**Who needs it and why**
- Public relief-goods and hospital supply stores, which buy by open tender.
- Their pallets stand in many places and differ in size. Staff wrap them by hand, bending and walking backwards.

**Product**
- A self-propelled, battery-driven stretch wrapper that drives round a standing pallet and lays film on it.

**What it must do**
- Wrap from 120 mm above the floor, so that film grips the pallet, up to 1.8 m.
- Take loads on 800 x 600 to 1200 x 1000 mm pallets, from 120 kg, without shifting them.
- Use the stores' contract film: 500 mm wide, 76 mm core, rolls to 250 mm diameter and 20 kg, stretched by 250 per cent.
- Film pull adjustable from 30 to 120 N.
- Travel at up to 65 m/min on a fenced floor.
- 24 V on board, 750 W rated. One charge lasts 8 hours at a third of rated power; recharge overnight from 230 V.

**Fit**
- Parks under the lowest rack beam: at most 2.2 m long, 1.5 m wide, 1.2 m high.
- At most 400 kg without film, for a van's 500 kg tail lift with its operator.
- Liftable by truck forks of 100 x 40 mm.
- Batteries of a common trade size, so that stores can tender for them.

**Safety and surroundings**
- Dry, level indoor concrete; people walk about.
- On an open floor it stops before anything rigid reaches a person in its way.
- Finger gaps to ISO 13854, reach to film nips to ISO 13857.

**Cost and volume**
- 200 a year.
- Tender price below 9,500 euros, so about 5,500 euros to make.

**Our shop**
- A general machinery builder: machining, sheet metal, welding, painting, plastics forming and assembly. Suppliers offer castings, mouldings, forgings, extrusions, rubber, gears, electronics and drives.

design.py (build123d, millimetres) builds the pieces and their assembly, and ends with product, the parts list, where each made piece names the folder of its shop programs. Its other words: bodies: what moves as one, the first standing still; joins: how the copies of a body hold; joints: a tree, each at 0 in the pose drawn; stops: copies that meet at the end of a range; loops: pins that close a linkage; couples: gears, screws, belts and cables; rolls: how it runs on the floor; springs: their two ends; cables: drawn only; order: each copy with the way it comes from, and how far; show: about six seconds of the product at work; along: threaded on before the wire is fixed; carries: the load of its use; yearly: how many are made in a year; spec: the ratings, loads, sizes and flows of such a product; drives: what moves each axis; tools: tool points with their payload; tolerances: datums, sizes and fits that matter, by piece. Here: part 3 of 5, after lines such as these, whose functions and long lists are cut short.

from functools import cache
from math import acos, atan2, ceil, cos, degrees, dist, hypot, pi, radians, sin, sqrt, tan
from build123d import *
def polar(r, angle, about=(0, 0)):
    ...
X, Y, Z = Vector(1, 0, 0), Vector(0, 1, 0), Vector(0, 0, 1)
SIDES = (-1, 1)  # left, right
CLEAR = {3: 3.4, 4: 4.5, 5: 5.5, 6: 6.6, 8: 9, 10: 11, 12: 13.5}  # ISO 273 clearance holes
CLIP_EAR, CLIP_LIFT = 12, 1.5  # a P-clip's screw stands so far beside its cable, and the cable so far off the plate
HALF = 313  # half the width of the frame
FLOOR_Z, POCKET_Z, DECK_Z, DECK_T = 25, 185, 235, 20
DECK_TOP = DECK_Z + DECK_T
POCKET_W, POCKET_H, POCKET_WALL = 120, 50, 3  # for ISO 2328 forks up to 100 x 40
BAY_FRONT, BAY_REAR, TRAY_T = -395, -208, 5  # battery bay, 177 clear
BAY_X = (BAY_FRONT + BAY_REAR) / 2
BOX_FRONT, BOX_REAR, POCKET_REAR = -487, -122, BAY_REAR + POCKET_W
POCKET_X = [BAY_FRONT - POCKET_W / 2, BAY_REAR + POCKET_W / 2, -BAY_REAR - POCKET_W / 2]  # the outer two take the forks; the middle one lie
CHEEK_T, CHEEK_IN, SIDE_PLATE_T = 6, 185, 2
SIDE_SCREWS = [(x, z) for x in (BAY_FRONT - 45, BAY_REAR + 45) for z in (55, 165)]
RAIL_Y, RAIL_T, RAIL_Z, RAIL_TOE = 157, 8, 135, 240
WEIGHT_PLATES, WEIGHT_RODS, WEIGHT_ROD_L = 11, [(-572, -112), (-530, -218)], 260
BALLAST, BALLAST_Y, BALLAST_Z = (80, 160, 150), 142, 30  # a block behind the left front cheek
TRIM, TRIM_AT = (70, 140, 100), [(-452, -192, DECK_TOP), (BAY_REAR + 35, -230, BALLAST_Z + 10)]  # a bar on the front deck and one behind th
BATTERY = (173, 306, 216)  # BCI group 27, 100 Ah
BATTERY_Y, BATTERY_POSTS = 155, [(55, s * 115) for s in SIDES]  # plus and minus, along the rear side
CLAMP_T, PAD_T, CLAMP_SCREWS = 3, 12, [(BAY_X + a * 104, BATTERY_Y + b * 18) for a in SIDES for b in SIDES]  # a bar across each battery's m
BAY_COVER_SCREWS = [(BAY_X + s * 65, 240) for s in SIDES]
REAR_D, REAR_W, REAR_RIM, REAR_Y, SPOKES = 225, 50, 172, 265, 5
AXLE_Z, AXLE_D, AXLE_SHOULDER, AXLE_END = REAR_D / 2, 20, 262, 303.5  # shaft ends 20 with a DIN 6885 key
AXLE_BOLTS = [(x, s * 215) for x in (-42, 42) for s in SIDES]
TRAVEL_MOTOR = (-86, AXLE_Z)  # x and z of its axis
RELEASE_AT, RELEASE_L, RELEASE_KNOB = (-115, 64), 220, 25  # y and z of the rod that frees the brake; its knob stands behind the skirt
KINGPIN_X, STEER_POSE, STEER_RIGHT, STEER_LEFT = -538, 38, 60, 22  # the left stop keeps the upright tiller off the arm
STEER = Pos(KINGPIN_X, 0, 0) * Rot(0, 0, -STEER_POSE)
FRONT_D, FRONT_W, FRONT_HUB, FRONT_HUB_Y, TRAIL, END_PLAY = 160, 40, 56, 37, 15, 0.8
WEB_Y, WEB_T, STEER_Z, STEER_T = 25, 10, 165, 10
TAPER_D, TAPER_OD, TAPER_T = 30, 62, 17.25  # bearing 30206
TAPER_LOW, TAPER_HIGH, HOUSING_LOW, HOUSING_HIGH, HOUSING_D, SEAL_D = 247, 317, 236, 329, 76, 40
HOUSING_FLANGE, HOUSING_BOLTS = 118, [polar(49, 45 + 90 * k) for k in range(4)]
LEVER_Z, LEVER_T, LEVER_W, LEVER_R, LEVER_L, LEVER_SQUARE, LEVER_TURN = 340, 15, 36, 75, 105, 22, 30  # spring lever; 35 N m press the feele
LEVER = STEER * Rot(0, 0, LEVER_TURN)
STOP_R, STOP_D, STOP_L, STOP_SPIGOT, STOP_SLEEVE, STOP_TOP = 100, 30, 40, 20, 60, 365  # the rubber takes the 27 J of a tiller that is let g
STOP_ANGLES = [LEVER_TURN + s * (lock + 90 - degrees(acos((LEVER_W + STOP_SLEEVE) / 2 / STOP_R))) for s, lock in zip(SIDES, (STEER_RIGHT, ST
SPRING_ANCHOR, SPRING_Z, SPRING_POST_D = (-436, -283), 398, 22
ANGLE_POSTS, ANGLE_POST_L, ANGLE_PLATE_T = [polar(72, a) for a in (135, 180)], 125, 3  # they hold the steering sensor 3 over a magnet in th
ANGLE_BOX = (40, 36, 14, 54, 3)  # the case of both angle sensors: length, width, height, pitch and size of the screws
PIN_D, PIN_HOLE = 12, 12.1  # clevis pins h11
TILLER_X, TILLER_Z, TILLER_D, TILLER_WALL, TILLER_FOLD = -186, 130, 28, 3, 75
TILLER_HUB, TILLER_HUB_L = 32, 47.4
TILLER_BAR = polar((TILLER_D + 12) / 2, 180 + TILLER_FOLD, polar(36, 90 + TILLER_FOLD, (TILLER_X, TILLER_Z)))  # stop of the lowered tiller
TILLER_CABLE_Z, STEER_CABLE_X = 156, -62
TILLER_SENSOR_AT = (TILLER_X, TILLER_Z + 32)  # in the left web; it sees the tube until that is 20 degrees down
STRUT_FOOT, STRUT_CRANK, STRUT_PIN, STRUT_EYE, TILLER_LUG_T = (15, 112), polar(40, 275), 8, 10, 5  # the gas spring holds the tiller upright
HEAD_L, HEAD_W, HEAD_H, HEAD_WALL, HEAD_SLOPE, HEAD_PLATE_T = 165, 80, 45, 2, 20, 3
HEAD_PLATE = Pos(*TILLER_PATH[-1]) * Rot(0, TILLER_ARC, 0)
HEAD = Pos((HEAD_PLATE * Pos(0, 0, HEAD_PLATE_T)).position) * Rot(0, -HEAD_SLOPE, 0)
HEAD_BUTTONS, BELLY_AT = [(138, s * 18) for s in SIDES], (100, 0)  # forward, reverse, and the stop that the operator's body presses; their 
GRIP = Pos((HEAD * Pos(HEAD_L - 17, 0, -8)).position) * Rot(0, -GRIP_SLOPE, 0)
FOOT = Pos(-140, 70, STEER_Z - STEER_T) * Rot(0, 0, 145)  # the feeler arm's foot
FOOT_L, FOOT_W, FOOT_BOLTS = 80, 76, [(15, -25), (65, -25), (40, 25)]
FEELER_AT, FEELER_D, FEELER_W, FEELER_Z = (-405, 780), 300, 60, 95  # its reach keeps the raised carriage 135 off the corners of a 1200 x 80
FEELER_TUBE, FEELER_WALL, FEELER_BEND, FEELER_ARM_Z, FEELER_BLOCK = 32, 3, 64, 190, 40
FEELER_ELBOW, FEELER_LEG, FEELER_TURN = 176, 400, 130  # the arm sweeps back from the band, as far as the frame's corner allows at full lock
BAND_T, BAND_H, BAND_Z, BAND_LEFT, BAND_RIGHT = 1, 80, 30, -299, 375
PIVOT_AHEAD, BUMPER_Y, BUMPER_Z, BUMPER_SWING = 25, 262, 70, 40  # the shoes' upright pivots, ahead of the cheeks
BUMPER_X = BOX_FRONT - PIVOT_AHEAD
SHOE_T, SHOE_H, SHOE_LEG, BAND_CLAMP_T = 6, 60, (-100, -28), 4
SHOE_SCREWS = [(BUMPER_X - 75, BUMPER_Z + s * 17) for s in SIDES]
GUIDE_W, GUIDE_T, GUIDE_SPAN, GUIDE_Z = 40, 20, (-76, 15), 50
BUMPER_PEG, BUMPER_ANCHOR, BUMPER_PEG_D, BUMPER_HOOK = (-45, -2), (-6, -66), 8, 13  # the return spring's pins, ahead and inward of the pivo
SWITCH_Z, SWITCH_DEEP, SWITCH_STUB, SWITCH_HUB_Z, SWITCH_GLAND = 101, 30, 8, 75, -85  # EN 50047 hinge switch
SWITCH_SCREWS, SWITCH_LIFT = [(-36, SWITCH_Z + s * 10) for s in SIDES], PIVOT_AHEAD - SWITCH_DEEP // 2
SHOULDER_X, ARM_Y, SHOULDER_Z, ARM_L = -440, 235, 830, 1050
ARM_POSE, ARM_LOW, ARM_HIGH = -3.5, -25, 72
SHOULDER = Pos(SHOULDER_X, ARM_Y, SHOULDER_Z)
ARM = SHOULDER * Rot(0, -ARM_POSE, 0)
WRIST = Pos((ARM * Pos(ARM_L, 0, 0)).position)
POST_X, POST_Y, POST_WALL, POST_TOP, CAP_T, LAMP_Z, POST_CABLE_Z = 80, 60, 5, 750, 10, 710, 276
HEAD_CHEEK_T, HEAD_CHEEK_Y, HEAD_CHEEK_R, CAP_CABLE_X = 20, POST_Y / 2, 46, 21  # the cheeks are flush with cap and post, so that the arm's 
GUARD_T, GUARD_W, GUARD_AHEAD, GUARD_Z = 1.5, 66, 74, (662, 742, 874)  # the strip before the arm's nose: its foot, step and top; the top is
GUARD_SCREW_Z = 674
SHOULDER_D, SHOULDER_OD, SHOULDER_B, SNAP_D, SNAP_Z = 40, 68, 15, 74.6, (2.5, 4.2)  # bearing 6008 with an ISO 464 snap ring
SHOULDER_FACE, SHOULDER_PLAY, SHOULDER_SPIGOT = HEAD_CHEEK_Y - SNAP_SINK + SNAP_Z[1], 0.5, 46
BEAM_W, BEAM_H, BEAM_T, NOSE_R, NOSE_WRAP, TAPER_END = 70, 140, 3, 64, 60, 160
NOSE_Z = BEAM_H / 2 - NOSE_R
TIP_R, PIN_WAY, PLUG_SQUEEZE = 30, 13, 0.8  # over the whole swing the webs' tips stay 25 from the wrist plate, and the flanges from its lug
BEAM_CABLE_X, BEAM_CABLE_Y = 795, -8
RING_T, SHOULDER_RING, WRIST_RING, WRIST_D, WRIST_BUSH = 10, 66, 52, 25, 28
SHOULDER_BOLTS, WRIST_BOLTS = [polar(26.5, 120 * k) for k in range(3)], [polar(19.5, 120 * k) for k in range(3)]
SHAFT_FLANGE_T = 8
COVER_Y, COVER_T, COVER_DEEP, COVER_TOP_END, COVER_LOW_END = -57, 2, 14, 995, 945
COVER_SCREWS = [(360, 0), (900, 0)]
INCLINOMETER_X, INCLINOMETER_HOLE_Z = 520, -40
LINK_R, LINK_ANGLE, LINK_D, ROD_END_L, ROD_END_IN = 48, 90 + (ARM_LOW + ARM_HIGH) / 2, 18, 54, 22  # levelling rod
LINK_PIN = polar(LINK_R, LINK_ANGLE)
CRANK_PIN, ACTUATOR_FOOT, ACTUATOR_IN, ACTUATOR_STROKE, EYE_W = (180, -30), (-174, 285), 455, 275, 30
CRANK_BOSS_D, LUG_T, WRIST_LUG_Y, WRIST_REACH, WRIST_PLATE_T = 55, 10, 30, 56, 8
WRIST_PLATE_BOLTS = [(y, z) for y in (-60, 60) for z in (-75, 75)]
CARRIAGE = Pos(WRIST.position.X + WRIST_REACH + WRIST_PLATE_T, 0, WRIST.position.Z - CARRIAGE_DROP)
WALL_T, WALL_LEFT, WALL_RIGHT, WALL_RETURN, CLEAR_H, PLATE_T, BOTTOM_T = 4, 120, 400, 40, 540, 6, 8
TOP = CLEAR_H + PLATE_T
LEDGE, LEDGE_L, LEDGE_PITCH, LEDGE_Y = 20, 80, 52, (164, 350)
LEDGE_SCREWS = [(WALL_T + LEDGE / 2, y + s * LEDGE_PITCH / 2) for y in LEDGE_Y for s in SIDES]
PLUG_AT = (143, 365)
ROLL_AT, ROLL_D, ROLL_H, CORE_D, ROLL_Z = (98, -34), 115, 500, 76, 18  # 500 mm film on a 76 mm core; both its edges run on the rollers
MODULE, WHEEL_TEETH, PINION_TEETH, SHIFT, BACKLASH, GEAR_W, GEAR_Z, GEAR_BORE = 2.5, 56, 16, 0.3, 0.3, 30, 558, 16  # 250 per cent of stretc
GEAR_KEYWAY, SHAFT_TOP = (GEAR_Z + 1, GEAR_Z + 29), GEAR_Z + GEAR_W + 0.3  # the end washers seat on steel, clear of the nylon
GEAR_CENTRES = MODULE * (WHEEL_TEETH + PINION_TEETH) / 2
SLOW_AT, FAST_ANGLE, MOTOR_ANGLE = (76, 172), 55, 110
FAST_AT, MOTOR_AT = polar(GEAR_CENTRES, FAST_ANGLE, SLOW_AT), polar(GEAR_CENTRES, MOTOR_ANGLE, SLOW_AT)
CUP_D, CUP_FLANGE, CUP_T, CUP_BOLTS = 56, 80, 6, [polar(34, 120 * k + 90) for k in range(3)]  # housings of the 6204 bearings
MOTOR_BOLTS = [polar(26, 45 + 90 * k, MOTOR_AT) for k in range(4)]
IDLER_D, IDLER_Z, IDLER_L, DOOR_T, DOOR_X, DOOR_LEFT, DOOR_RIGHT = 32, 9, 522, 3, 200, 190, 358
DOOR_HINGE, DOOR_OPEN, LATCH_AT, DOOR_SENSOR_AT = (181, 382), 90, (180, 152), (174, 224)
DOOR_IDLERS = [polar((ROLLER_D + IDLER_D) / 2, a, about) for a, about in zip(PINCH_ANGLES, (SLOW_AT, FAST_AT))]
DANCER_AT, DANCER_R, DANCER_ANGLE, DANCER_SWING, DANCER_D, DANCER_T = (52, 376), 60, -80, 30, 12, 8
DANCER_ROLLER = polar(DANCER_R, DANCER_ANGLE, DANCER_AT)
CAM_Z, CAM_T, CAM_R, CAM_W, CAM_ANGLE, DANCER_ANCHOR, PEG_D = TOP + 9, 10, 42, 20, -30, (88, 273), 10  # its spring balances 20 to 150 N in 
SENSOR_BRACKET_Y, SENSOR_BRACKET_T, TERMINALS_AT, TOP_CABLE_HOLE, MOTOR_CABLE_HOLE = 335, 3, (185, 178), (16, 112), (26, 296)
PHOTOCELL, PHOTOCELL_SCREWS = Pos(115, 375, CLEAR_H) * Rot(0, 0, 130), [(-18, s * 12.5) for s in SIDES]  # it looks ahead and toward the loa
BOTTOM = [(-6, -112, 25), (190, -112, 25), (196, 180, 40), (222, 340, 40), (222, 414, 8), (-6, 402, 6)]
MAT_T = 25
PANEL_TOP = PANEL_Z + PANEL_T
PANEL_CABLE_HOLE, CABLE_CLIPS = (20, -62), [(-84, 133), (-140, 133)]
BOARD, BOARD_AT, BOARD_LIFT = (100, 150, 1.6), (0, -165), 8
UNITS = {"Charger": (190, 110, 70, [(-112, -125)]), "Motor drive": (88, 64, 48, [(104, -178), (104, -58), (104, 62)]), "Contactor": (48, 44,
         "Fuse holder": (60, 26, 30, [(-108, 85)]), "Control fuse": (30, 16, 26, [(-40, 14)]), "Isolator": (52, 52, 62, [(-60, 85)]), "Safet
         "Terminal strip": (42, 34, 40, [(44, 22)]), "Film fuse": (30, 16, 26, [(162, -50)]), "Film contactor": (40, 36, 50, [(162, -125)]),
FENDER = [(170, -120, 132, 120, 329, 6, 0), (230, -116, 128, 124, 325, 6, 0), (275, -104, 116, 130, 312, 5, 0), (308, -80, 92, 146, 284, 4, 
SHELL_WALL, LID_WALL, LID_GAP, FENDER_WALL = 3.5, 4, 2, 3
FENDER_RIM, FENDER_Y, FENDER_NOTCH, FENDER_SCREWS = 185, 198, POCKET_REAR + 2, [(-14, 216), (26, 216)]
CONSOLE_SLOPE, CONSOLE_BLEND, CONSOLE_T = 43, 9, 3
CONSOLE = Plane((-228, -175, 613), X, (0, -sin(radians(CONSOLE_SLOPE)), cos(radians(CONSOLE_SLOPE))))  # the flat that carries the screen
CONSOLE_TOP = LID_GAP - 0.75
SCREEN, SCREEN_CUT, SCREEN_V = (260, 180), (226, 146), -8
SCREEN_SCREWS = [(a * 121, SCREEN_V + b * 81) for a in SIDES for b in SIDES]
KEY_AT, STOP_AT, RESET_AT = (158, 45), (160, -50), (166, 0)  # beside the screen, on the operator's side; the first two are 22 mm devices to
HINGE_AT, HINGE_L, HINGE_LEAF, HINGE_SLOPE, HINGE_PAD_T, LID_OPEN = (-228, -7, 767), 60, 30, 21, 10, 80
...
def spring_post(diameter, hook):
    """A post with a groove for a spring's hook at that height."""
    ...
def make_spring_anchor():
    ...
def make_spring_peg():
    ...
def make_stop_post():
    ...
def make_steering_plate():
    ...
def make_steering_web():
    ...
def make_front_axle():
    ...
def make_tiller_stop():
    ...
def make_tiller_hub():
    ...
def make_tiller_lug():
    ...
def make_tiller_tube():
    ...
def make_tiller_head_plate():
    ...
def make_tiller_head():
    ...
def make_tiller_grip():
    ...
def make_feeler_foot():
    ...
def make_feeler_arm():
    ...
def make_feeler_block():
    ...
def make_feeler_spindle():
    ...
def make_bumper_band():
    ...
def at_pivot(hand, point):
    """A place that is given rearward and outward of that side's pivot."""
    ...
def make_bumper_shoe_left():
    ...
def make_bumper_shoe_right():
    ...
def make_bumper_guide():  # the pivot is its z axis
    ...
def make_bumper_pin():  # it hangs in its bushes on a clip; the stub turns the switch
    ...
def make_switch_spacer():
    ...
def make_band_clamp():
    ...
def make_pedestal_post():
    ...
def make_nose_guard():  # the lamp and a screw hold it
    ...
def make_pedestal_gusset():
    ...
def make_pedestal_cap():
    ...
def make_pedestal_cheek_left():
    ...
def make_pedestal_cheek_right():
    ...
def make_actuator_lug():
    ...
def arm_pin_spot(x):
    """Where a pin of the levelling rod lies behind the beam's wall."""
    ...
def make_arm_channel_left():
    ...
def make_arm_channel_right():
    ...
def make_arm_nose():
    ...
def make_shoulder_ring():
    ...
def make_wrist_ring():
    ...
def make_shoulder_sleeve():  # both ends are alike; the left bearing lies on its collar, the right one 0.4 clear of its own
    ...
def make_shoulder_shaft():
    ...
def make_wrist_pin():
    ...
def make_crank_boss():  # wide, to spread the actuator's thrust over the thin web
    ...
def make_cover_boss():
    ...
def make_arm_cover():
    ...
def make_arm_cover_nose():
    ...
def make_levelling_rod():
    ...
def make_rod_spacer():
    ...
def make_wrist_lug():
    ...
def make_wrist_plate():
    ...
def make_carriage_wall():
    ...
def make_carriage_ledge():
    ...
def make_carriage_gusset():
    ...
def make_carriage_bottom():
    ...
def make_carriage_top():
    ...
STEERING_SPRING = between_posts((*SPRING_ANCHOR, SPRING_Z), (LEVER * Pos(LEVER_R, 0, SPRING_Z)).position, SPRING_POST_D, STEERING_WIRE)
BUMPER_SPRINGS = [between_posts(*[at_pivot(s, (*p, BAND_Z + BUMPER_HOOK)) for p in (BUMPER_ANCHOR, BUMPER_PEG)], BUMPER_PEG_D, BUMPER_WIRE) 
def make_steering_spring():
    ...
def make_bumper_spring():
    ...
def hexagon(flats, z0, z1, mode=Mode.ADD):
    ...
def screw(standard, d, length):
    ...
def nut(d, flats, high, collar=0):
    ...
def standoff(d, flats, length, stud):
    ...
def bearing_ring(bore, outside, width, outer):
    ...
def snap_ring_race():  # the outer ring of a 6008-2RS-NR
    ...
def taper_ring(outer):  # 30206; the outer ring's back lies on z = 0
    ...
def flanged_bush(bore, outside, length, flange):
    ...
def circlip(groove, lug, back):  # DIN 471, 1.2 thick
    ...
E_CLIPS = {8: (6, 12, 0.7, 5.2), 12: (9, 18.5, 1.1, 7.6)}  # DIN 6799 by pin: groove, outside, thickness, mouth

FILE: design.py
@cache
def e_clip(pin):
    groove, outside, thickness, mouth = E_CLIPS[pin]
    with BuildPart() as clip:
        with BuildSketch():
            Circle(outside / 2)
            Circle(groove / 2, mode=Mode.SUBTRACT)
            Rectangle(outside, mouth, align=(Align.MIN, Align.CENTER), mode=Mode.SUBTRACT)
        extrude(amount=thickness)
    return clip.part


@cache
def clevis_pin(pin, grip):
    d, (groove, _, clip, _) = pin - 0.05, E_CLIPS[pin]
    return turned((0, -grip - 5), (d, -grip - 5, 1), (d, -grip - 0.35 - clip), (groove, -grip - 0.35 - clip), (groove, -grip - 0.3), (d, -grip - 0.3), (d, 0), (1.5 * pin, 0), (1.5 * pin, pin / 3, 1), (0, pin / 3))


SHOULDER_SCREWS = {6: (5, 9.5, 10, 4.5, 3)}  # ISO 7379 by shoulder: thread, its length, head, its height, key


@cache
def shoulder_screw(d, length):
    thread, threaded, head, high, key = SHOULDER_SCREWS[d]
    with BuildPart() as bolt:
        with BuildSketch(Plane.XZ):
            Profile((0, -length - threaded), (thread, -length - threaded, thread / 10), (thread, -length), (d, -length), (d, 0), (head, 0), (head, high, 0.5), (0, high))
        revolve(axis=Axis.Z)
        hexagon(key, high / 2, high, Mode.SUBTRACT)
    return bolt.part


@cache
def dowel(d, length):
    return turned((0, 0), (d, 0, d / 10), (d, length, d / 10), (0, length))


@cache
def parallel_key(shaft, length):
    """It lies on the +x side of a shaft along z, centred on z = 0."""
    width, deep, _ = KEYS[shaft]
    with BuildPart() as key:
        with BuildSketch(Plane.YZ.offset(shaft / 2 - deep)):
            SlotOverall(length, width, rotation=90)
        extrude(amount=width)
    return key.part


def rod_end(ball):  # ISO 12240-4, M12; the stud points to +x, the bore lies along y
    with BuildPart() as part:
        if ball:
            Sphere(11.1)
            Box(24, 16, 24, mode=Mode.INTERSECT)
            rod(PIN_D, (0, -9, 0), (0, 9, 0), Mode.SUBTRACT)
        else:
            rod(32, (0, -6, 0), (0, 6, 0))
            rod(12, (13, 0, 0), (ROD_END_L, 0, 0))
            Sphere(11.14, mode=Mode.SUBTRACT)
    return part.part


# ================================================================ bought units
def transaxle_case():
    x, z = TRAVEL_MOTOR
    with BuildPart() as case:
        rod(44, (0, 4 - AXLE_SHOULDER, AXLE_Z), (0, AXLE_SHOULDER - 4, AXLE_Z))
        with BuildSketch(side(110)):
            with Locations((0, AXLE_Z)):
                Circle(72)
            with Locations(TRAVEL_MOTOR):
                Circle(52)
        extrude(amount=80)  # gear case with the differential
        rod(84, (0, -10, AXLE_Z), (0, 30, AXLE_Z))
        rod(90, (x, -105, z), (x, 30, z))  # motor
        rod(82, (x, -135, z), (x, -105, z))  # brake
        rod(50, (x, -150, z), (x, -135, z))  # encoder
        block((x - 6, x + 6), (RELEASE_AT[0] - 7, RELEASE_AT[0] + 7), (RELEASE_AT[1] - 8, z))  # hand release
        holes(Plane.YZ.offset(x + 6), [RELEASE_AT], 8, 12)
        for s in SIDES:
            block((-56, 56), (s * 197, s * 233), (RAIL_Z - 12, RAIL_Z))
            rod(25.1, (0, s * 200, AXLE_Z), (0, s * AXLE_SHOULDER, AXLE_Z), Mode.SUBTRACT)
        holes(Plane.XY.offset(RAIL_Z), AXLE_BOLTS, CLEAR[8], 12)
    return case.part


def release_rod():  # its shoulder seats on z = 0
    with BuildPart() as pull:
        rod(8, (0, 0, -11), (0, 0, 0))
        rod(10, (0, 0, 0), (0, 0, RELEASE_L))
        with Locations((0, 0, RELEASE_L + RELEASE_KNOB / 3)):
            Sphere(RELEASE_KNOB / 2)
    return pull.part


def half_shaft():
    with BuildPart() as shaft:
        with BuildSketch(Plane.XZ):
            Profile((0, 200), (25, 200), (25, AXLE_SHOULDER), (AXLE_D, AXLE_SHOULDER), (AXLE_D, AXLE_END, 1), (0, AXLE_END))
        revolve(axis=Axis.Z)
        holes(Plane.XY.offset(AXLE_END), [(0, 0)], 8, 20)
        keyway(AXLE_D, AXLE_SHOULDER + 5, AXLE_SHOULDER + 37)
    return shaft.part


def rear_wheel_centre():
    outer = REAR_Y + REAR_W
    with BuildPart() as centre:
        with BuildSketch(Plane.XZ):
            Profile((AXLE_D + 0.03, AXLE_SHOULDER, 0.5), (52, AXLE_SHOULDER), (56, outer - 4, 2), (36, outer - 4), (36, AXLE_END + 0.5), (AXLE_D + 0.03, AXLE_END + 0.5))
            Profile((REAR_RIM - 16, REAR_Y + 1), (REAR_RIM, REAR_Y + 1), (REAR_RIM, outer), (REAR_RIM - 16, outer, 2))
        revolve(axis=Axis.Z)
        with BuildSketch(Plane.XY.offset(outer - 24)):
            with PolarLocations(0, SPOKES):
                Outline((20, -15), (REAR_RIM / 2 - 5, -13), (REAR_RIM / 2 - 5, 13), (20, 15))
        extrude(amount=19)
        hub_keyway(AXLE_D, AXLE_SHOULDER, AXLE_END + 1)
    return centre.part


def tyre(outside, rim, z0, z1, corner):
    with BuildPart() as tread:
        with BuildSketch(Plane.XZ):
            Outline((rim / 2, z0), (outside / 2, z0, corner), (outside / 2, z1, corner), (rim / 2, z1))
        revolve(axis=Axis.Z)
    return tread.part


def wheel_centre(rim, width, hub, windows):
    edge, bore = (hub - width) / 2, AXLE_D + 0.1
    with BuildPart() as centre:
        with BuildSketch(Plane.XZ):
            Profile((bore, 0, 0.5), (43, 0), (46, edge + 9), (rim - 14, edge + 9), (rim - 10, edge), (rim, edge), (rim, hub - edge), (rim - 10, hub - edge), (rim - 14, hub - edge - 9), (46, hub - edge - 9), (43, hub), (bore, hub, 0.5))
        revolve(axis=Axis.Z)
        holes(Plane.XY.offset(hub), [polar((rim + 32) / 4, 360 * k / windows) for k in range(windows)], (rim - 60) * 0.3, hub)
    return centre.part


def battery():
    with BuildPart() as cells:
        Box(*BATTERY, align=(Align.CENTER, Align.CENTER, Align.MIN))
        fillet(cells.edges().filter_by(Axis.Z) + cells.edges().group_by(Axis.Z)[0], 6)
        for x, y in BATTERY_POSTS:
            rod(20, (x, y, BATTERY[2]), (x, y, BATTERY[2] + 5))
        holes(Plane.XY.offset(BATTERY[2] + 5), BATTERY_POSTS, 8, 14)
    return cells.part


def cable_lug():  # DIN 46234, 6 mm2
    with BuildPart() as lug:
        rod(16, (0, 0, 0), (0, 0, 2))
        block((0, 16), (-4, 4), (0, 2))
        rod(8, (14, 0, 4), (26, 0, 4))
        rod(8.4, (0, 0, 0), (0, 0, 2), Mode.SUBTRACT)
    return lug.part


def terminal_boot():  # over a lug and its bolt; it grips the battery's post
    with BuildPart() as boot:
        with BuildSketch(Plane.XZ):
            Profile((19.6, -5), (25, -5), (25, 14, 3), (0, 14), (0, 11), (19.6, 11))
        revolve(axis=Axis.Z)
        block((10, 26), (-7, 7), (-5, 11))
        block((0, 26), (-4.5, 4.5), (-0.1, 8.5), Mode.SUBTRACT)
        block((11, 26), (-4.5, 4.5), (-5, 0), Mode.SUBTRACT)
    return boot.part


def panel_unit(name):
    length, width, high, _ = UNITS[name]
    with BuildPart() as unit:
        Box(width, length, high, align=(Align.CENTER, Align.CENTER, Align.MIN))
        chamfer(unit.edges().group_by(Axis.Z)[-1], 2)
        block((-8, 8), (-length / 2 - 13, length / 2 + 13), (0, 3))
        holes(Plane.XY.offset(3), [(0, s * (length / 2 + 7)) for s in SIDES], CLEAR[4], 3)
        if name in ("Charger", "Motor drive"):  # cooling fins
            for k in range(-int(width / 20) + 1, int(width / 20)):
                block((10 * k - 3, 10 * k + 3), (40 * (name == "Charger") - length / 2, length / 2), (high - 12, high), Mode.SUBTRACT)
        if name == "Charger":  # IEC 60320 C18 inlet, facing the lid's opening
            block((-12, 12), (11 - length / 2, 29 - length / 2), (high - 16, high), Mode.SUBTRACT)
        if name == "Isolator":  # its key
            rod(22, (0, 0, high), (0, 0, high + 14))
            block((-22, 22), (-4, 4), (high + 14, high + 34))
    return unit.part


def actuator_housing():
    with BuildPart() as housing:
        with BuildSketch(Plane.XY.offset(22)):
            with Locations((-28, 0)):
                SlotCenterToCenter(56, 62)
        extrude(amount=55)  # worm gear
        rod(EYE_W, (0, -EYE_W / 2, 0), (0, EYE_W / 2, 0))
        block((-EYE_W / 2, EYE_W / 2), (-EYE_W / 2, EYE_W / 2), (0, 22))
        rod(44, (0, 0, 77), (0, 0, ACTUATOR_IN - 34))
        rod(58, (-56, 0, 77), (-56, 0, 205))  # motor
        rod(EYE_W + 0.1, (0, 0, 80), (0, 0, ACTUATOR_IN), Mode.SUBTRACT)
        rod(PIN_HOLE, (0, -EYE_W, 0), (0, EYE_W, 0), Mode.SUBTRACT)
    return housing.part


def actuator_rod():
    with BuildPart() as ram:
        with BuildSketch(Plane.XZ):
            Profile((0, 80 - ACTUATOR_IN), (EYE_W, 80 - ACTUATOR_IN), (EYE_W, 15, 3), (0, 15))
        revolve(axis=Axis.Z)
        rod(PIN_HOLE, (0, -EYE_W, 0), (0, EYE_W, 0), Mode.SUBTRACT)
    return ram.part


def film_motor():  # its face lies on z = 0
    with BuildPart() as motor:
        with BuildSketch(Plane.XZ):
            Profile((0, -235), (62, -235, 4), (62, -72), (60, -72), (60, -70), (62, -70), (62, 0), (36, 0), (36, 4), (20.1, 4), (20.1, -20), (0, -20))
        revolve(axis=Axis.Z)
        holes(Plane.XY, [(x - MOTOR_AT[0], y - MOTOR_AT[1]) for x, y in MOTOR_BOLTS], 5, 12)
    return motor.part


def film_motor_shaft():
    seat, end = GEAR_Z - CLEAR_H, SHAFT_TOP - CLEAR_H
    with BuildPart() as shaft:
        with BuildSketch(Plane.XZ):
            Profile((0, -20), (20, -20), (20, seat), (GEAR_BORE - 0.03, seat), (GEAR_BORE - 0.03, end, 0.5), (0, end))
        revolve(axis=Axis.Z)
        holes(Plane.XY.offset(end), [(0, 0)], 6, 15)
        keyway(GEAR_BORE, *(z - CLEAR_H for z in GEAR_KEYWAY))
    return shaft.part


def eared_box(length, width, high, pitch, screws):
    """A sensor or terminal box with an ear at each end of y."""
    with BuildPart() as box:
        Box(width, length, high, align=(Align.CENTER, Align.CENTER, Align.MIN))
        chamfer(box.edges().group_by(Axis.Z)[-1], 1.5)
        block((-6, 6), (-pitch / 2 - 6, pitch / 2 + 6), (0, 3))
        holes(Plane.XY.offset(3), [(0, s * pitch / 2) for s in SIDES], CLEAR[screws], 3)
    return box.part


def barrel_sensor(ahead, behind):  # M12 x 1; its nut seats on z = 0, it looks to -z
    with BuildPart() as sensor:
        rod(12, (0, 0, -ahead), (0, 0, behind))
        hexagon(17, 0, 4)
    return sensor.part

def bumper_switch():  # its shaft lies on the z axis
    low = SWITCH_Z - 15.5
    with BuildPart() as switch:
        block((-SWITCH_DEEP / 2, SWITCH_DEEP / 2), (SWITCH_GLAND + 10, 15), (low, low + 31))
        rod(18, (0, SWITCH_GLAND, SWITCH_Z), (0, SWITCH_GLAND + 10, SWITCH_Z))
        rod(12.05, (0, 0, low), (0, 0, low + 20), Mode.SUBTRACT)
        holes(Plane.YZ.offset(SWITCH_DEEP / 2), SWITCH_SCREWS, 4.3, SWITCH_DEEP)
    return switch.part


def switch_shaft():  # its hub is set on the bumper pin's stub
    z, bore = SWITCH_HUB_Z, SWITCH_STUB + 0.05
    with BuildPart() as shaft:
        with BuildSketch(Plane.XZ):
            Profile((bore, z, 0.3), (18, z), (18, z + 10.4), (12, z + 10.4), (12, z + 30), (0, z + 30), (0, z + 10), (bore, z + 10))
        revolve(axis=Axis.Z)
        rod(4, (0, 0, z + 4), (-10, 0, z + 4), Mode.SUBTRACT)
    return shaft.part


def grommet(bore, hole, wall):
    return turned((bore, -2), (hole + 6, -2), (hole + 6, 0), (hole, 0), (hole, wall), (hole + 6, wall), (hole + 6, wall + 2), (bore, wall + 2))


def cable_bush(bore, hole, wall, rim=3):
    """Pushed into a thick wall from +z."""
    return turned((bore, 0), (hole, 0, 0.5), (hole, wall), (hole + 2 * rim, wall), (hole + 2 * rim, wall + 2), (bore, wall + 2, 1))


def cable_clip(d):  # for cables along x that are d across
    ends = [(s * 6, 0, d / 2 + CLIP_LIFT) for s in SIDES]
    with BuildPart() as clip:
        rod(d + 3, *ends)
        block((-6, 6), (-18, 0), (0, 3))
        rod(d, *ends, Mode.SUBTRACT)
        holes(Plane.XY.offset(3), [(0, -CLIP_EAR)], CLEAR[4], 3)
    return clip.part


def photocell():  # it hangs under z = 0 and looks along x
    with BuildPart() as eye:
        block((-26, 8), (-20, 20), (-16, 0))
        for s in SIDES:
            rod(11, (8, s * 7.5, -8), (9, s * 7.5, -8))  # lenses
        holes(Plane.XY, PHOTOCELL_SCREWS, CLEAR[3], 16)
    return eye.part


def safety_mat():  # a soft sole under the whole carriage; a foot beneath it trips it with 50 N, and it gives 15 more
    with BuildPart() as mat:
        with BuildSketch(Plane.XY.offset(-BOTTOM_T)):
            Outline(*BOTTOM)
            with Locations(polar(GEAR_CENTRES / 2, FAST_ANGLE, SLOW_AT)):
                SlotCenterToCenter(GEAR_CENTRES, CUP_FLANGE + 4, rotation=FAST_ANGLE, mode=Mode.SUBTRACT)
            Rings([ROLL_AT], 30)
            Rings([DOOR_HINGE], 14)
        extrude(amount=-MAT_T)
    return mat.part


def carriage_plug():
    with BuildPart() as hood:
        block((-46, -16), (-17, 17), (-30, 30))
        fillet(hood.edges().filter_by(Axis.X), 6)
        block((-22, -16), (-10, 10), (-22, 22), Mode.SUBTRACT)
        rod(20, (-32, 0, -52), (-32, 0, -30))  # gland
    return hood.part


def carriage_socket():
    with BuildPart() as base:
        block((-4, 0), (-14, 14), (-42, 42))
        block((-16, -4), (-14, 14), (-28, 28))
        block((-22, -16), (-9.95, 9.95), (-21.95, 21.95))
        holes(Plane.YZ, [(0, s * 36) for s in SIDES], CLEAR[4], 4)
    return base.part


def screen_case():
    with BuildPart() as case:
        with BuildSketch():
            RectangleRounded(*SCREEN, 6)
        extrude(amount=7)
        block((1 - SCREEN_CUT[0] / 2, SCREEN_CUT[0] / 2 - 1), (1 - SCREEN_CUT[1] / 2, SCREEN_CUT[1] / 2 - 1), (-32, 0))
        block((8 - SCREEN[0] / 2, SCREEN[0] / 2 - 8), (8 - SCREEN[1] / 2, SCREEN[1] / 2 - 8), (6.2, 7), Mode.SUBTRACT)
        holes(Plane.XY.offset(5.5), [(u, v - SCREEN_V) for u, v in SCREEN_SCREWS], 4, 5.5)
    return case.part


def screen_glass():
    with BuildPart() as glass:
        with BuildSketch(Plane.XY.offset(6.2)):
            Rectangle(SCREEN[0] - 19, SCREEN[1] - 19)
        extrude(amount=0.8)
    return glass.part


def hinge_half(on_lid):
    half, middle = HINGE_L / 2, HINGE_L / 4
    with BuildPart() as leaf:
        block((-half, half), (4.3, HINGE_LEAF), (LEAF_LOW, LEAF_LOW + 2))
        for x0, x1 in [(-middle, middle)] if on_lid else [(-half, -middle - 0.1), (middle + 0.1, half)]:
            rod(8, (x0, 0, 0), (x1, 0, 0))
            block((x0, x1), (0, 5), (LEAF_LOW, LEAF_LOW + 2))
        rod(4.05 if on_lid else 4, (-half, 0, 0), (half, 0, 0), Mode.SUBTRACT if on_lid else Mode.ADD)
        holes(Plane.XY, [(s * LEAF_SCREW[0], LEAF_SCREW[1]) for s in SIDES], CLEAR[5], -LEAF_LOW)
    return leaf.part


def lock_plug():
    with BuildPart() as plug:
        rod(12, (0, 0, -LOCK_L), (0, 0, 4))
        block((-3.5, 3.5), (-3.5, 3.5), (-LOCK_L - 1.8, -LOCK_L))
        rod(4, (0, 0, -LOCK_L - 2), (0, 0, 8 - LOCK_L), Mode.SUBTRACT)
        block((-1, 1), (-4, 4), (-4, 4), Mode.SUBTRACT)  # key slot
    return plug.part


def lock_tongue():
    with BuildPart() as cam:
        with BuildSketch(Plane.XY.offset(-LOCK_L)):
            Outline((-8, 8, 7.9), (8, 8, 7.9), (8, -TONGUE_L, 5), (-8, -TONGUE_L, 5))
            Rectangle(7.05, 7.05, mode=Mode.SUBTRACT)
        extrude(amount=-2)
    return cam.part


def strut_tube(length, outside, bore, eye, pin):
    """The tube of a gas spring or stay, along z from its eye, whose pin lies along x."""
    with BuildPart() as tube:
        with BuildSketch(Plane.XZ):
            Profile((0, 20), (outside, 20, 2), (outside, 20 + length, 1), (bore + 0.1, 20 + length), (bore + 0.1, 26), (0, 26))
        revolve(axis=Axis.Z)
        strut_eye(0, 20, eye, pin)
    return tube.part


def strut_rod(at, length, diameter, eye, pin):
    with BuildPart() as ram:
        rod(diameter, (0, 0, at - 20 - length), (0, 0, at - 20))
        strut_eye(at, at - 20, eye, pin)
    return ram.part


def strut_eye(z, shoulder, wide, pin):
    rod(2 * pin, (-wide / 2, 0, z), (wide / 2, 0, z))
    block((-wide / 2, wide / 2), (-4.5, 4.5), (z, shoulder))
    rod(pin + 0.1, (-wide, 0, z), (wide, 0, z), Mode.SUBTRACT)


def tube_plug():
    with BuildPart() as plug:
        with BuildSketch(Plane.YZ):
            RectangleRounded(HEAD_W, HEAD_H, 2 * HEAD_WALL)
        extrude(amount=6)
        fillet(plug.edges().group_by(Axis.X)[-1], 3)
        with BuildSketch(Plane.YZ):
            RectangleRounded(HEAD_W - 2 * HEAD_WALL + 0.08, HEAD_H - 2 * HEAD_WALL + 0.08, HEAD_WALL + 0.04)  # over its ribs
        extrude(amount=-10)
    return plug.part


def key_switch():
    with BuildPart() as switch:
        with BuildSketch(Plane.XZ):
            Profile((0, -44), (22, -44), (22, 0), (29.5, 0), (29.5, 12, 2), (0, 12))
        revolve(axis=Axis.Z)
        block((-10, 10), (-1, 1), (12, 32))
    return switch.part


def push_button():
    return turned((0, -18), (16, -18), (16, 0), (19, 0), (19, 2), (13, 2), (13, 4, 0.5), (0, 4))


def latch_body():  # GN 613 pattern, M12 x 1
    with BuildPart() as body:
        rod(12, (0, 0, -DOOR_T), (0, 0, 22))
        hexagon(14, 0, 5)
        rod(6.05, (0, 0, -DOOR_T), (0, 0, 22), Mode.SUBTRACT)
    return body.part


# ================================================================ places
def on_arm(x, y, z):
    return (ARM * Pos(x, y, z)).position


def on_carriage(x, y, z):
    return (CARRIAGE * Pos(x, y, z)).position


def on_steering(x, y, z):
    return (STEER * Pos(x, y, z)).position


def actuator_length(arm_angle):
    pin = polar(hypot(*CRANK_PIN), degrees(atan2(CRANK_PIN[1], CRANK_PIN[0])) + arm_angle, (SHOULDER_X, SHOULDER_Z))
    return hypot(pin[0] - ACTUATOR_FOOT[0], pin[1] - ACTUATOR_FOOT[1])


def strut_pin(fold):
    return polar(hypot(*STRUT_CRANK), degrees(atan2(STRUT_CRANK[1], STRUT_CRANK[0])) + fold, (TILLER_X, TILLER_Z))


def stay_way(opened):
    """From the stay's lower pin to its upper one, with the lid opened so far."""
    return (Pos(*HINGE_AT) * Rot(-opened, 0, 0) * Pos(CONSOLE.from_local_coords(STAY_PIN) - Vector(HINGE_AT))).position - Vector(STAY_FOOT)


def meshing(angle):
    """The turn of a pinion that lies at that angle from the stretch gear."""
    return angle + 180 + 180 / PINION_TEETH + angle * WHEEL_TEETH / PINION_TEETH


FOOT_PIN, TOP_PIN = Vector(ACTUATOR_FOOT[0], ARM_Y, ACTUATOR_FOOT[1]), on_arm(CRANK_PIN[0], 0, CRANK_PIN[1])
ACTUATOR_WAY = (TOP_PIN - FOOT_PIN).normalized()
LINK_FRONT, LINK_REAR = (frame * Pos(LINK_PIN[0], 0, LINK_PIN[1]) for frame in (SHOULDER, WRIST))
LINK = LINK_FRONT * Rot(0, -ARM_POSE, 0)
GEAR_SHAFTS = [CARRIAGE * Pos(*SLOW_AT), CARRIAGE * Pos(*FAST_AT) * Rot(0, 0, meshing(FAST_ANGLE)), CARRIAGE * Pos(*MOTOR_AT) * Rot(0, 0, meshing(MOTOR_ANGLE))]
IDLERS = [CARRIAGE * Pos(*p, IDLER_Z) for p in (*DOOR_IDLERS, DOOR_HINGE, DANCER_ROLLER)]
REAR_WHEELS = [place((0, 0, AXLE_Z), s * Y, Z) for s in SIDES]
FRONT_WHEELS = [STEER * place((TRAIL, s * FRONT_HUB_Y, FRONT_D / 2), s * Y, Z) for s in SIDES]
FEELER = STEER * Pos(*FEELER_AT) * Rot(0, 0, FEELER_TURN)
STRUT_WAY = Vector(strut_pin(0)[0] - STRUT_FOOT[0], 0, strut_pin(0)[1] - STRUT_FOOT[1])
STRUT, STRUT_L = STEER * place((STRUT_FOOT[0], 0, STRUT_FOOT[1]), STRUT_WAY, Y), STRUT_WAY.length
STAY, STAY_L = place(STAY_FOOT, stay_way(0), X), stay_way(0).length
BATTERIES = [Pos(BAY_X, s * BATTERY_Y, FLOOR_Z + TRAY_T) for s in SIDES]
TERMINALS = [cell * Pos(*p, BATTERY[2] + 5) * Rot(0, 0, turn) for cell, turn in zip(BATTERIES, (90, -90)) for p in BATTERY_POSTS]  # the lugs point to the cart's middle
ANGLE_PLATE = Pos(KINGPIN_X, 0, DECK_TOP + ANGLE_POST_L)
CLAMPS = [Pos(BAY_X, 0, DECK_TOP) * Rot(0, 0, 90 - 90 * s) * Pos(-BAY_X, 0, 0) for s in SIDES]
UP, DOWN = Rot(0, 0, 0), Rot(180, 0, 0)

if __name__ == "__main__":
    lock = lock_seat()
    seats = [fix * Pos(0, 0, -SHELL_WALL - RUBBER_T) for fix in shell_fixes()] + [Pos(*p, FENDER[-1][0] - FENDER_WALL - FENDER_RUBBER_T) for p in FENDER_SCREWS]
    weight_tops = [Pos(*p, DECK_TOP + WEIGHT_PLATES * DECK_T) for p in WEIGHT_RODS]
    band_faces = [(s, y + s * BAND_T / 2) for s, y in zip(SIDES, (BAND_LEFT, BAND_RIGHT))]
    pivots = [Pos(BUMPER_X, s * BUMPER_Y, 0) for s in SIDES]
    guides = [pivot * Pos(0, 0, GUIDE_Z + GUIDE_T / 2) * turn for pivot, turn in zip(pivots, (DOWN, UP))]
    bumper_pegs = [Pos(*at_pivot(s, p), BAND_Z + z) * turn for p, z, turn in ((BUMPER_PEG, 0, UP), (BUMPER_ANCHOR, 2 * BUMPER_HOOK, DOWN)) for s in SIDES]
    console_devices = [CONSOLE.location * Pos(*p, CONSOLE_TOP) for p in (KEY_AT, STOP_AT, RESET_AT)]
    head_buttons = [STEER * HEAD * Pos(*p, HEAD_H / 2) for p in (*HEAD_BUTTONS, BELLY_AT)]
    shoulder_bearings = [SHOULDER * place((0, s * SHOULDER_FACE, 0), -s * Y) for s in SIDES]
    shoulder_rings = [ARM * place((0, s * BEAM_W / 2, 0), s * Y, X) for s in SIDES]
    wrist_rings = [ARM * place((ARM_L, s * BEAM_W / 2, 0), s * Y, X) for s in SIDES]
    shafts = [ARM * place((x, BEAM_W / 2 + RING_T, 0), -Y, X) for x in (0, ARM_L)]
    pins = [STEER * place((TILLER_X, -WEB_Y - WEB_T, TILLER_Z), -Y, -Z), place(TOP_PIN + Y * (BEAM_W / 2), Y, -Z), place(FOOT_PIN + Y * (EYE_W / 2 + 0.5 + LUG_T), Y, X)]
    grips = [2 * (WEB_Y + WEB_T), BEAM_W, EYE_W + 1 + 2 * LUG_T]
    strut_grips = [grips[0], STRUT_EYE + 1 + 2 * TILLER_LUG_T]
    strut_pins = [STEER * place((x, -grip / 2, z), -Y, Z) for (x, z), grip in zip((STRUT_FOOT, strut_pin(0)), strut_grips)]
    cups = [CARRIAGE * Pos(*p, z) * turn for z, turn in ((-BOTTOM_T, Rot(0, 180, 0)), (TOP, UP)) for p in (SLOW_AT, FAST_AT)]
    roller_bearings = [cup * Pos(0, 0, -12) for cup in cups]
    idler_bearings = [idler * Pos(0, 0, z) for idler in IDLERS for z in (4, IDLER_L - 12)]
    door_pivots = [CARRIAGE * Pos(*DOOR_HINGE, z) * turn for z, turn in ((0, UP), (CLEAR_H, DOWN))]
    dancer = CARRIAGE * Pos(*DANCER_AT) * Rot(0, 0, DANCER_ANGLE)
    cam = CARRIAGE * Pos(*DANCER_AT, CAM_Z) * Rot(0, 0, CAM_ANGLE)
    bracket = CARRIAGE * Pos(DANCER_AT[0], SENSOR_BRACKET_Y, TOP)
    roll = CARRIAGE * Pos(*ROLL_AT)
    plug = CARRIAGE * Pos(0, *PLUG_AT)
    angle_sensors = [ARM * place((INCLINOMETER_X, -BEAM_W / 2, 0), -Y, Z), ANGLE_PLATE * DOWN]
    guard_face = SHOULDER_X - POST_X / 2 - GUARD_T
    hinge_places = [Pos(s * HINGE_PITCH / 2, 0, 0) for s in SIDES]
    board = Pos(*BOARD_AT, PANEL_TOP + BOARD_LIFT)
    stay_bars = [spot * Pos(5, 0, 0) for spot in (Pos(*STAY_FOOT), CONSOLE.location * Pos(*STAY_PIN) * DOWN)]
    screen = CONSOLE.location * Pos(0, SCREEN_V, CONSOLE_TOP)
    tapers = [Pos(KINGPIN_X, 0, TAPER_LOW + TAPER_T) * DOWN, Pos(KINGPIN_X, 0, TAPER_HIGH - TAPER_T)]
    stops = [Pos(*polar(STOP_R, angle, (KINGPIN_X, 0)), DECK_TOP) for angle in STOP_ANGLES]
    shaft_ends = [wheel * Pos(0, 0, AXLE_END + 0.5) for wheel in REAR_WHEELS] + [STEER * Pos(0, 0, LEVER_Z + LEVER_T)]
    wheel_washers = [wheel * Pos(0, 0, z) for wheel in FRONT_WHEELS for z in (-2, FRONT_HUB + END_PLAY)] + [FEELER * Pos(0, 0, z) for z in (FEELER_Z - 2, FEELER_Z + FEELER_W + END_PLAY)]
    wheel_clips = [wheel * Pos(0, 0, FRONT_HUB + END_PLAY + 2.05) for wheel in FRONT_WHEELS] + [FEELER * Pos(0, 0, z) for z in (FEELER_Z - 3.2, FEELER_Z + FEELER_W + END_PLAY + 2.05)]
    unit_places = {name: [Pos(*p, PANEL_TOP) for p in UNITS[name][3]] for name in UNITS}
    ear_screws = [Pos(*p, PANEL_TOP + 3) for name in UNITS for p in unit_screws(name)] + [Pos(x, y - CLIP_EAR, PANEL_TOP + 3) for x, y in CABLE_CLIPS]

    def many(piece, places):
        return [spot * piece for spot in places]

    assembly = Compound(children=[
        *many(make_battery_tray(), [Pos(BAY_X, 0, 0) * Rot(0, 0, turn) for turn in (0, 180)]),  # Battery tray
        *many(make_fork_pocket(), [Pos(x, 0, POCKET_Z + POCKET_H / 2) for x in POCKET_X]),  # Fork pocket
        *many(make_pocket_cap(), [Pos(POCKET_X[1], s * (HALF - 4), POCKET_Z + POCKET_H / 2) for s in SIDES]),  # Pocket cap
        make_front_cheek_left(),  # Front cheek left-1
        make_front_cheek_right(),  # Front cheek right-1
        Pos(0, CHEEK_T / 2 - HALF, 0) * make_rear_cheek(),  # Rear cheek-1
        make_bay_wall(),  # Bay wall-1
        Pos(BAY_FRONT, -BALLAST_Y - BALLAST[1] / 2, BALLAST_Z) * make_counterweight_block(),  # Counterweight block-1
        *many(make_counterweight_bar(), [Pos(*p) for p in TRIM_AT]),  # Counterweight bar
        make_front_deck(),  # Front deck-1
        make_rear_deck(),  # Rear deck-1
        *many(make_axle_rail(), [Rot(0, 0, 180), UP]),  # Axle rail
        make_rear_skirt(),  # Rear skirt-1
        *many(make_shell_bracket(), seats[:len(SHELL_FIXES)]),  # Shell bracket
        make_fender_bracket(),  # Fender bracket-1
        *many(make_stop_post(), stops),  # Stop post
        *many(sleeve(STOP_SLEEVE, STOP_SPIGOT - 1, STOP_L), [stop * Pos(0, 0, STOP_TOP - DECK_TOP - STOP_L) for stop in stops]),  # Stop sleeve
        Pos(*SPRING_ANCHOR, DECK_TOP) * make_spring_anchor(),  # Spring anchor-1
        Pos(SHOULDER_X, ARM_Y, 0) * make_pedestal_post(),  # Pedestal post-1
        Pos(SHOULDER_X, ARM_Y + POST_Y / 2, DECK_TOP) * make_pedestal_gusset(),  # Pedestal gusset-1
        Pos(SHOULDER_X, ARM_Y, POST_TOP) * make_pedestal_cap(),  # Pedestal cap-1
        SHOULDER * Pos(0, HEAD_CHEEK_T / 2 - HEAD_CHEEK_Y, 0) * make_pedestal_cheek_left(),  # Pedestal cheek left-1
        SHOULDER * Pos(0, HEAD_CHEEK_Y - HEAD_CHEEK_T / 2, 0) * make_pedestal_cheek_right(),  # Pedestal cheek right-1
        *many(make_actuator_lug(), [Pos(FOOT_PIN + Y * (s * (EYE_W + 1 + LUG_T) / 2)) for s in SIDES]),  # Actuator lug
        Pos(0, -HALF - SIDE_PLATE_T / 2, 0) * make_side_plate(),  # Side plate-1
        *many(screw("ISO7380", 6, 8), [place((x, -HALF - SIDE_PLATE_T, z), -Y) for x, z in SIDE_SCREWS] + [place((x, HALF + CHEEK_T + CLAMP_T, z), Y) for x, z in BAY_COVER_SCREWS]),  # Side screw, thread lock
        *many(make_counterweight_plate(), [Pos(0, 0, DECK_TOP + k * DECK_T) for k in range(WEIGHT_PLATES)]),  # Counterweight plate
        *many(turned((0, 0), (12, 0, 0.6), (12, -WEIGHT_ROD_L, 0.6), (0, -WEIGHT_ROD_L)), [Pos(*p, DECK_Z + 1 + WEIGHT_ROD_L) for p in WEIGHT_RODS]),  # Counterweight stud, thread lock
        *many(sleeve(24, 13, 2.5), weight_tops),  # Counterweight washer
        *many(nut(12, 18, 10.8, 3.6), [spot * Pos(0, 0, 2.5) for spot in weight_tops]),  # Counterweight nut
        Pos(SHOULDER_X, ARM_Y, 0) * make_nose_guard(),  # Nose guard-1
        place((guard_face, ARM_Y, GUARD_SCREW_Z), -X) * screw("ISO7380", 5, 8),  # Guard screw, thread lock-1
        place((guard_face, ARM_Y, LAMP_Z), -X) * turned((0, -8), (20, -8), (20, 0), (48, 0), (48, 8), (44, 8), (42, 20), (34, 28), (18, 33), (0, 34)),  # Warning lamp-1

        transaxle_case(),  # Transaxle case-1
        *many(half_shaft(), REAR_WHEELS),  # Transaxle shaft
        *many(screw("ISO4017", 8, 20), [Pos(*p, RAIL_Z - 12) * DOWN for p in AXLE_BOLTS]),  # Axle bolt, thread lock
        place((TRAVEL_MOTOR[0] + 6, *RELEASE_AT), X) * release_rod(),  # Brake release rod-1
        *many(parallel_key(AXLE_D, 32), [wheel * Pos(0, 0, AXLE_SHOULDER + 21) for wheel in REAR_WHEELS]),  # Wheel key
        *many(rear_wheel_centre(), REAR_WHEELS),  # Rear wheel centre
        *many(tyre(REAR_D, REAR_RIM, REAR_Y, REAR_Y + REAR_W, 12), REAR_WHEELS),  # Rear tyre
        *many(sleeve(30, 8.4, 2.5), shaft_ends),  # End washer
        *many(screw("ISO4017", 8, 16), [end * Pos(0, 0, 2.5) for end in shaft_ends[:2]]),  # End bolt, thread lock

        Pos(KINGPIN_X, 0, 0) * make_kingpin_housing(),  # Kingpin housing-1
        *many(screw("ISO4762", 10, 25), [Pos(KINGPIN_X + x, y, DECK_TOP + 12) for x, y in HOUSING_BOLTS]),  # Housing screw, thread lock
        *many(taper_ring(True), tapers),  # Kingpin bearing outer
        *many(taper_ring(False), tapers),  # Kingpin bearing inner
        *many(sleeve(TAPER_OD, SEAL_D, 8), [Pos(KINGPIN_X, 0, z) for z in (HOUSING_LOW + 1, HOUSING_HIGH - 9)]),  # Kingpin seal
        LEVER * make_kingpin(),  # Kingpin-1
        STEER * Pos(0, 0, TAPER_HIGH) * make_seal_ring(),  # Seal ring-1
        STEER * Pos(0, 0, HOUSING_HIGH) * sleeve(45, TAPER_D, 9),  # Kingpin nut-1
        LEVER * Pos(0, 0, LEVER_Z) * make_spring_lever(),  # Spring lever-1
        LEVER * Pos(LEVER_R, 0, LEVER_Z + LEVER_T) * make_spring_peg(),  # Spring peg-1
        shaft_ends[2] * Pos(0, 0, 2.5) * screw("ISO4017", 8, 16),  # Magnet screw, thread lock-1
        *many(standoff(6, 10, ANGLE_POST_L, 10), [Pos(KINGPIN_X + x, y, DECK_TOP) for x, y in ANGLE_POSTS]),  # Sensor standoff
        ANGLE_PLATE * make_steering_sensor_plate(),  # Steering sensor plate-1
        angle_sensors[1] * eared_box(*ANGLE_BOX),  # Steering sensor-1
        STEERING_SPRING[0] * make_steering_spring(),  # Steering spring-1
        STEER * make_steering_plate(),  # Steering plate-1
        *many(make_steering_web(), [STEER * Pos(0, s * (WEB_Y + WEB_T / 2), 0) for s in SIDES]),  # Steering web
        STEER * place((TRAIL, 0, FRONT_D / 2), Y) * make_front_axle(),  # Front axle-1
        STEER * place((TILLER_BAR[0], 2 - WEB_Y - WEB_T, TILLER_BAR[1]), Y) * make_tiller_stop(),  # Tiller stop-1
        *many(wheel_centre(124, FRONT_W, FRONT_HUB, 6), FRONT_WHEELS),  # Front wheel centre
        *many(tyre(FRONT_D, 124, (FRONT_HUB - FRONT_W) / 2, (FRONT_HUB + FRONT_W) / 2, 9), FRONT_WHEELS),  # Front tyre
        *many(sleeve(28, 20.2, 2), wheel_washers),  # Wheel washer
        *many(circlip(19, 4, 2.6), wheel_clips),  # Wheel circlip
        STEER * FOOT * make_feeler_foot(),  # Feeler foot-1
        STEER * make_feeler_arm(),  # Feeler arm-1
        FEELER * Pos(0, 0, FEELER_ARM_Z) * make_feeler_block(),  # Feeler block-1
        *many(screw("ISO4017", 10, 20), [STEER * FOOT * Pos(*p, 2 * STEER_T) for p in FOOT_BOLTS]),  # Feeler bolt, thread lock
        FEELER * make_feeler_spindle(),  # Feeler spindle-1
        *many(screw("ISO4026", 8, 10), [FEELER * place((FEELER_BLOCK / 2, 0, FEELER_ARM_Z + s * 11), X) for s in SIDES]),  # Feeler clamp screw
        FEELER * Pos(0, 0, FEELER_Z) * wheel_centre(FEELER_D - 44, FEELER_W, FEELER_W, 6),  # Feeler wheel centre-1
        FEELER * tyre(FEELER_D, FEELER_D - 44, FEELER_Z, FEELER_Z + FEELER_W, 14),  # Feeler tyre-1

        STEER * Pos(TILLER_X, 0, TILLER_Z) * make_tiller_hub(),  # Tiller hub-1
        *many(flanged_bush(12, 14, 12, 20), [STEER * place((TILLER_X, s * TILLER_HUB_L / 2, TILLER_Z), s * Y) for s in SIDES]),  # Tiller bush
        STEER * make_tiller_tube(),  # Tiller tube-1
        STEER * HEAD_PLATE * make_tiller_head_plate(),  # Tiller head plate-1
        STEER * HEAD * make_tiller_head(),  # Tiller head-1
        STEER * GRIP * make_tiller_grip(),  # Tiller grip-1
        STEER * HEAD * Pos(HEAD_L, 0, 0) * tube_plug(),  # Tiller plug-1
        *many(push_button(), head_buttons[:2]),  # Travel button
        head_buttons[2] * turned((0, -18), (16, -18), (16, 0), (19, 0), (19, 3), (13, 3), (13, 7), (32, 7), (32, 13, 3), (0, 15)),  # Belly button-1
        STEER * place((TILLER_SENSOR_AT[0], -WEB_Y - WEB_T, TILLER_SENSOR_AT[1]), -Y, X) * barrel_sensor(19, 26),  # Tiller sensor-1
        *many(sleeve(21, 16, 3), [spot * Pos(0, 0, -HEAD_WALL - 3) for spot in head_buttons] + [console_devices[2] * Pos(0, 0, -CONSOLE_T - 3)]),  # Button ring nut
        *many(clevis_pin(PIN_D, grips[0]), pins[:2]),  # Long clevis pin
        pins[2] * clevis_pin(PIN_D, grips[2]),  # Short clevis pin-1
        *many(e_clip(PIN_D), [pin * Pos(0, 0, -grip - 1.42) for pin, grip in zip(pins, grips)]),  # Pin clip
        *many(make_tiller_lug(), [STEER * Pos(TILLER_X, s * (STRUT_EYE + 1 + TILLER_LUG_T) / 2, TILLER_Z) for s in SIDES]),  # Tiller lug
        STRUT * strut_tube(105, 18, 8, STRUT_EYE, STRUT_PIN),  # Gas spring tube-1
        STRUT * strut_rod(STRUT_L, 97, 8, STRUT_EYE, STRUT_PIN),  # Gas spring rod-1
        *many(sleeve(13, 8.4, 19), [STEER * place((STRUT_FOOT[0], s * WEB_Y, STRUT_FOOT[1]), -s * Y) for s in SIDES]),  # Strut spacer
        strut_pins[0] * clevis_pin(STRUT_PIN, strut_grips[0]),  # Long strut pin-1
        strut_pins[1] * clevis_pin(STRUT_PIN, strut_grips[1]),  # Short strut pin-1
        *many(e_clip(STRUT_PIN), [pin * Pos(0, 0, -grip - 1.02) for pin, grip in zip(strut_pins, strut_grips)]),  # Strut clip
        STEER * place((TILLER_X + TILLER_D / 2 - TILLER_WALL, 0, TILLER_CABLE_Z), X) * cable_bush(7.5, 10, TILLER_WALL),  # Tiller grommet-1
        STEER * HEAD_PLATE * cable_bush(10, 16, HEAD_PLATE_T),  # Head grommet-1

        make_bumper_band(),  # Bumper band-1
        make_bumper_shoe_left(),  # Bumper shoe left-1
        make_bumper_shoe_right(),  # Bumper shoe right-1
        *many(make_band_clamp(), [place((SHOE_SCREWS[0][0], y, BUMPER_Z), s * Y, X) for s, y in band_faces]),  # Band clamp
        *many(screw("ISO7380", 6, 12), [place((x, y + s * BAND_CLAMP_T, z), s * Y) for s, y in band_faces for x, z in SHOE_SCREWS]),  # Band screw, thread lock
        *many(make_bumper_guide(), guides),  # Bumper guide
        *many(flanged_bush(12, 14, 7, 20), [pivot * Pos(0, 0, z) * turn for z, turn in ((GUIDE_Z, DOWN), (GUIDE_Z + GUIDE_T, UP)) for pivot in pivots]),  # Bumper bush
        *many(make_bumper_pin(), pivots),  # Bumper pin
        *many(e_clip(PIN_D), [pivot * Pos(0, 0, GUIDE_Z + GUIDE_T + 1.05) for pivot in pivots]),  # Bumper clip
        *many(spring_post(BUMPER_PEG_D, BUMPER_HOOK), bumper_pegs),  # Bumper peg
        *many(make_bumper_spring(), [frame for frame, _ in BUMPER_SPRINGS]),  # Bumper spring
        *many(make_switch_spacer(), [place((BOX_FRONT, s * (BUMPER_Y + SWITCH_SCREWS[0][0]), SWITCH_Z), -X, Z) for s in SIDES]),  # Switch spacer
        *many(bumper_switch(), [pivot * Rot(0, 0, 90 - 90 * s) for s, pivot in zip(SIDES, pivots)]),  # Bumper switch
        *many(switch_shaft(), pivots),  # Bumper switch shaft
        *many(screw("ISO4026", 4, 5), [pivot * place((-SWITCH_STUB / 2 - 5, 0, SWITCH_HUB_Z + 4), -X) for pivot in pivots]),  # Switch set screw, thread lock
        *many(screw("ISO4762", 4, 35), [place(at_pivot(s, (-SWITCH_DEEP / 2, *p)), -X) for s in SIDES for p in SWITCH_SCREWS]),  # Switch screw, thread lock

        *many(snap_ring_race(), shoulder_bearings),  # Shoulder bearing outer
        *many(bearing_ring(SHOULDER_D, SHOULDER_OD, SHOULDER_B, False), shoulder_bearings),  # Shoulder bearing inner
        shoulder_bearings[0] * make_shoulder_sleeve(),  # Shoulder sleeve-1
        ARM * make_arm_channel_left(),  # Arm channel left-1
        ARM * make_arm_channel_right(),  # Arm channel right-1
        ARM * Pos(0, 0, NOSE_Z) * make_arm_nose(),  # Arm nose-1
        *many(make_shoulder_ring(), shoulder_rings),  # Shoulder ring
        *many(make_wrist_ring(), wrist_rings),  # Wrist ring
        *many(make_crank_boss(), [ARM * place((CRANK_PIN[0], s * (BEAM_W / 2 - BEAM_T), CRANK_PIN[1]), -s * Y) for s in SIDES]),  # Crank boss
        *many(make_cover_boss(), [ARM * place((x, -BEAM_W / 2, z), -Y) for x, z in COVER_SCREWS]),  # Cover boss
        shafts[0] * make_shoulder_shaft(),  # Shoulder shaft-1
        shafts[1] * make_wrist_pin(),  # Wrist pin-1
        *many(screw("ISO4762", 6, 16), [shafts[0] * Pos(*p, -SHAFT_FLANGE_T) * DOWN for p in SHOULDER_BOLTS]),  # Shoulder screw, thread lock
        *many(screw("ISO4762", 5, 16), [shafts[1] * Pos(*p, -SHAFT_FLANGE_T) * DOWN for p in WRIST_BOLTS]),  # Wrist screw, thread lock
        ARM * make_arm_cover(),  # Arm cover-1
        ARM * Pos(0, COVER_Y + (COVER_DEEP + COVER_T) / 2, NOSE_Z) * Rot(0, -4, 0) * make_arm_cover_nose(),  # Arm cover nose-1
        *many(screw("ISO7380", 6, 12), [ARM * place((x, COVER_Y, z), -Y) for x, z in [(0, 0), *COVER_SCREWS]]),  # Arm cover screw
        angle_sensors[0] * eared_box(*ANGLE_BOX),  # Arm angle sensor-1
        *many(screw("ISO4762", 3, 6), [sensor * Pos(0, s * ANGLE_BOX[3] / 2, 3) for sensor in angle_sensors for s in SIDES]),  # Angle sensor screw
        *many(turned((0, -BEAM_T), (PIN_WAY + PLUG_SQUEEZE, -BEAM_T, 0.8), (PIN_WAY + PLUG_SQUEEZE, 0), (PIN_WAY + 3, 0), (PIN_WAY + 3, 1.5, 1), (0, 1.5)),
              [ARM * place((x, s * BEAM_W / 2, z), s * Y) for s in SIDES for x, z in (arm_pin_spot(0), arm_pin_spot(ARM_L))]),  # Arm plug
        *many(grommet(12, 20, BEAM_T), [ARM * Pos(BEAM_CABLE_X, BEAM_CABLE_Y, -BEAM_H / 2), ARM * place((INCLINOMETER_X, -BEAM_W / 2, INCLINOMETER_HOLE_Z), Y)]),  # Arm grommet
        place(FOOT_PIN, ACTUATOR_WAY, Y.cross(ACTUATOR_WAY)) * actuator_housing(),  # Lift actuator housing-1
        place(TOP_PIN, ACTUATOR_WAY, Y.cross(ACTUATOR_WAY)) * actuator_rod(),  # Lift actuator rod-1
        LINK * place((ROD_END_L - ROD_END_IN, 0, 0), X) * make_levelling_rod(),  # Levelling rod-1
        *many(rod_end(False), [LINK, LINK * Pos(ARM_L, 0, 0) * Rot(0, 180, 0)]),  # Rod end body
        *many(rod_end(True), [LINK_FRONT, LINK_REAR]),  # Rod end ball
        *many(nut(12, 18, 6), [LINK * place((x, 0, 0), X, Z) for x in (ROD_END_L - ROD_END_IN - 6, ARM_L - ROD_END_L + ROD_END_IN)]),  # Rod nut
        *many(dowel(PIN_D, 60), [spot * place((0, -30, 0), Y) for spot in (LINK_FRONT, LINK_REAR)]),  # Rod pin
        *many(make_rod_spacer(), [LINK_REAR * place((0, s * (WRIST_LUG_Y - LUG_T), 0), -s * Y) for s in SIDES]),  # Rod spacer
        WRIST * make_wrist_plate(),  # Wrist plate-1
        *many(make_wrist_lug(), [WRIST * Pos(0, s * (WRIST_LUG_Y - LUG_T / 2), 0) for s in SIDES]),  # Wrist lug
        *many(flanged_bush(WRIST_D, WRIST_BUSH, 11.5, 35), [WRIST * place((0, s * WRIST_LUG_Y, 0), s * Y) for s in SIDES]),  # Wrist bush
        *many(screw("ISO4017", 10, 25), [WRIST * place((WRIST_REACH, y, z), -X) for y, z in WRIST_PLATE_BOLTS]),  # Carriage bolt
        *many(nut(10, 16, 8.4, 3), [WRIST * place((WRIST_REACH + WRIST_PLATE_T + WALL_T, y, z), X, Z) for y, z in WRIST_PLATE_BOLTS]),  # Carriage nut

        CARRIAGE * make_carriage_wall(),  # Carriage wall-1
        CARRIAGE * make_carriage_bottom(),  # Carriage bottom-1
        CARRIAGE * Pos(WALL_T, ARM_Y) * make_carriage_gusset(),  # Carriage gusset-1
        *many(make_carriage_ledge(), [CARRIAGE * Pos(WALL_T + LEDGE / 2, y, CLEAR_H) for y in LEDGE_Y]),  # Carriage ledge
        CARRIAGE * make_carriage_top(),  # Carriage top-1
        *many(screw("ISO4762", 6, 16), [CARRIAGE * Pos(*p, TOP) for p in LEDGE_SCREWS]),  # Frame screw, thread lock
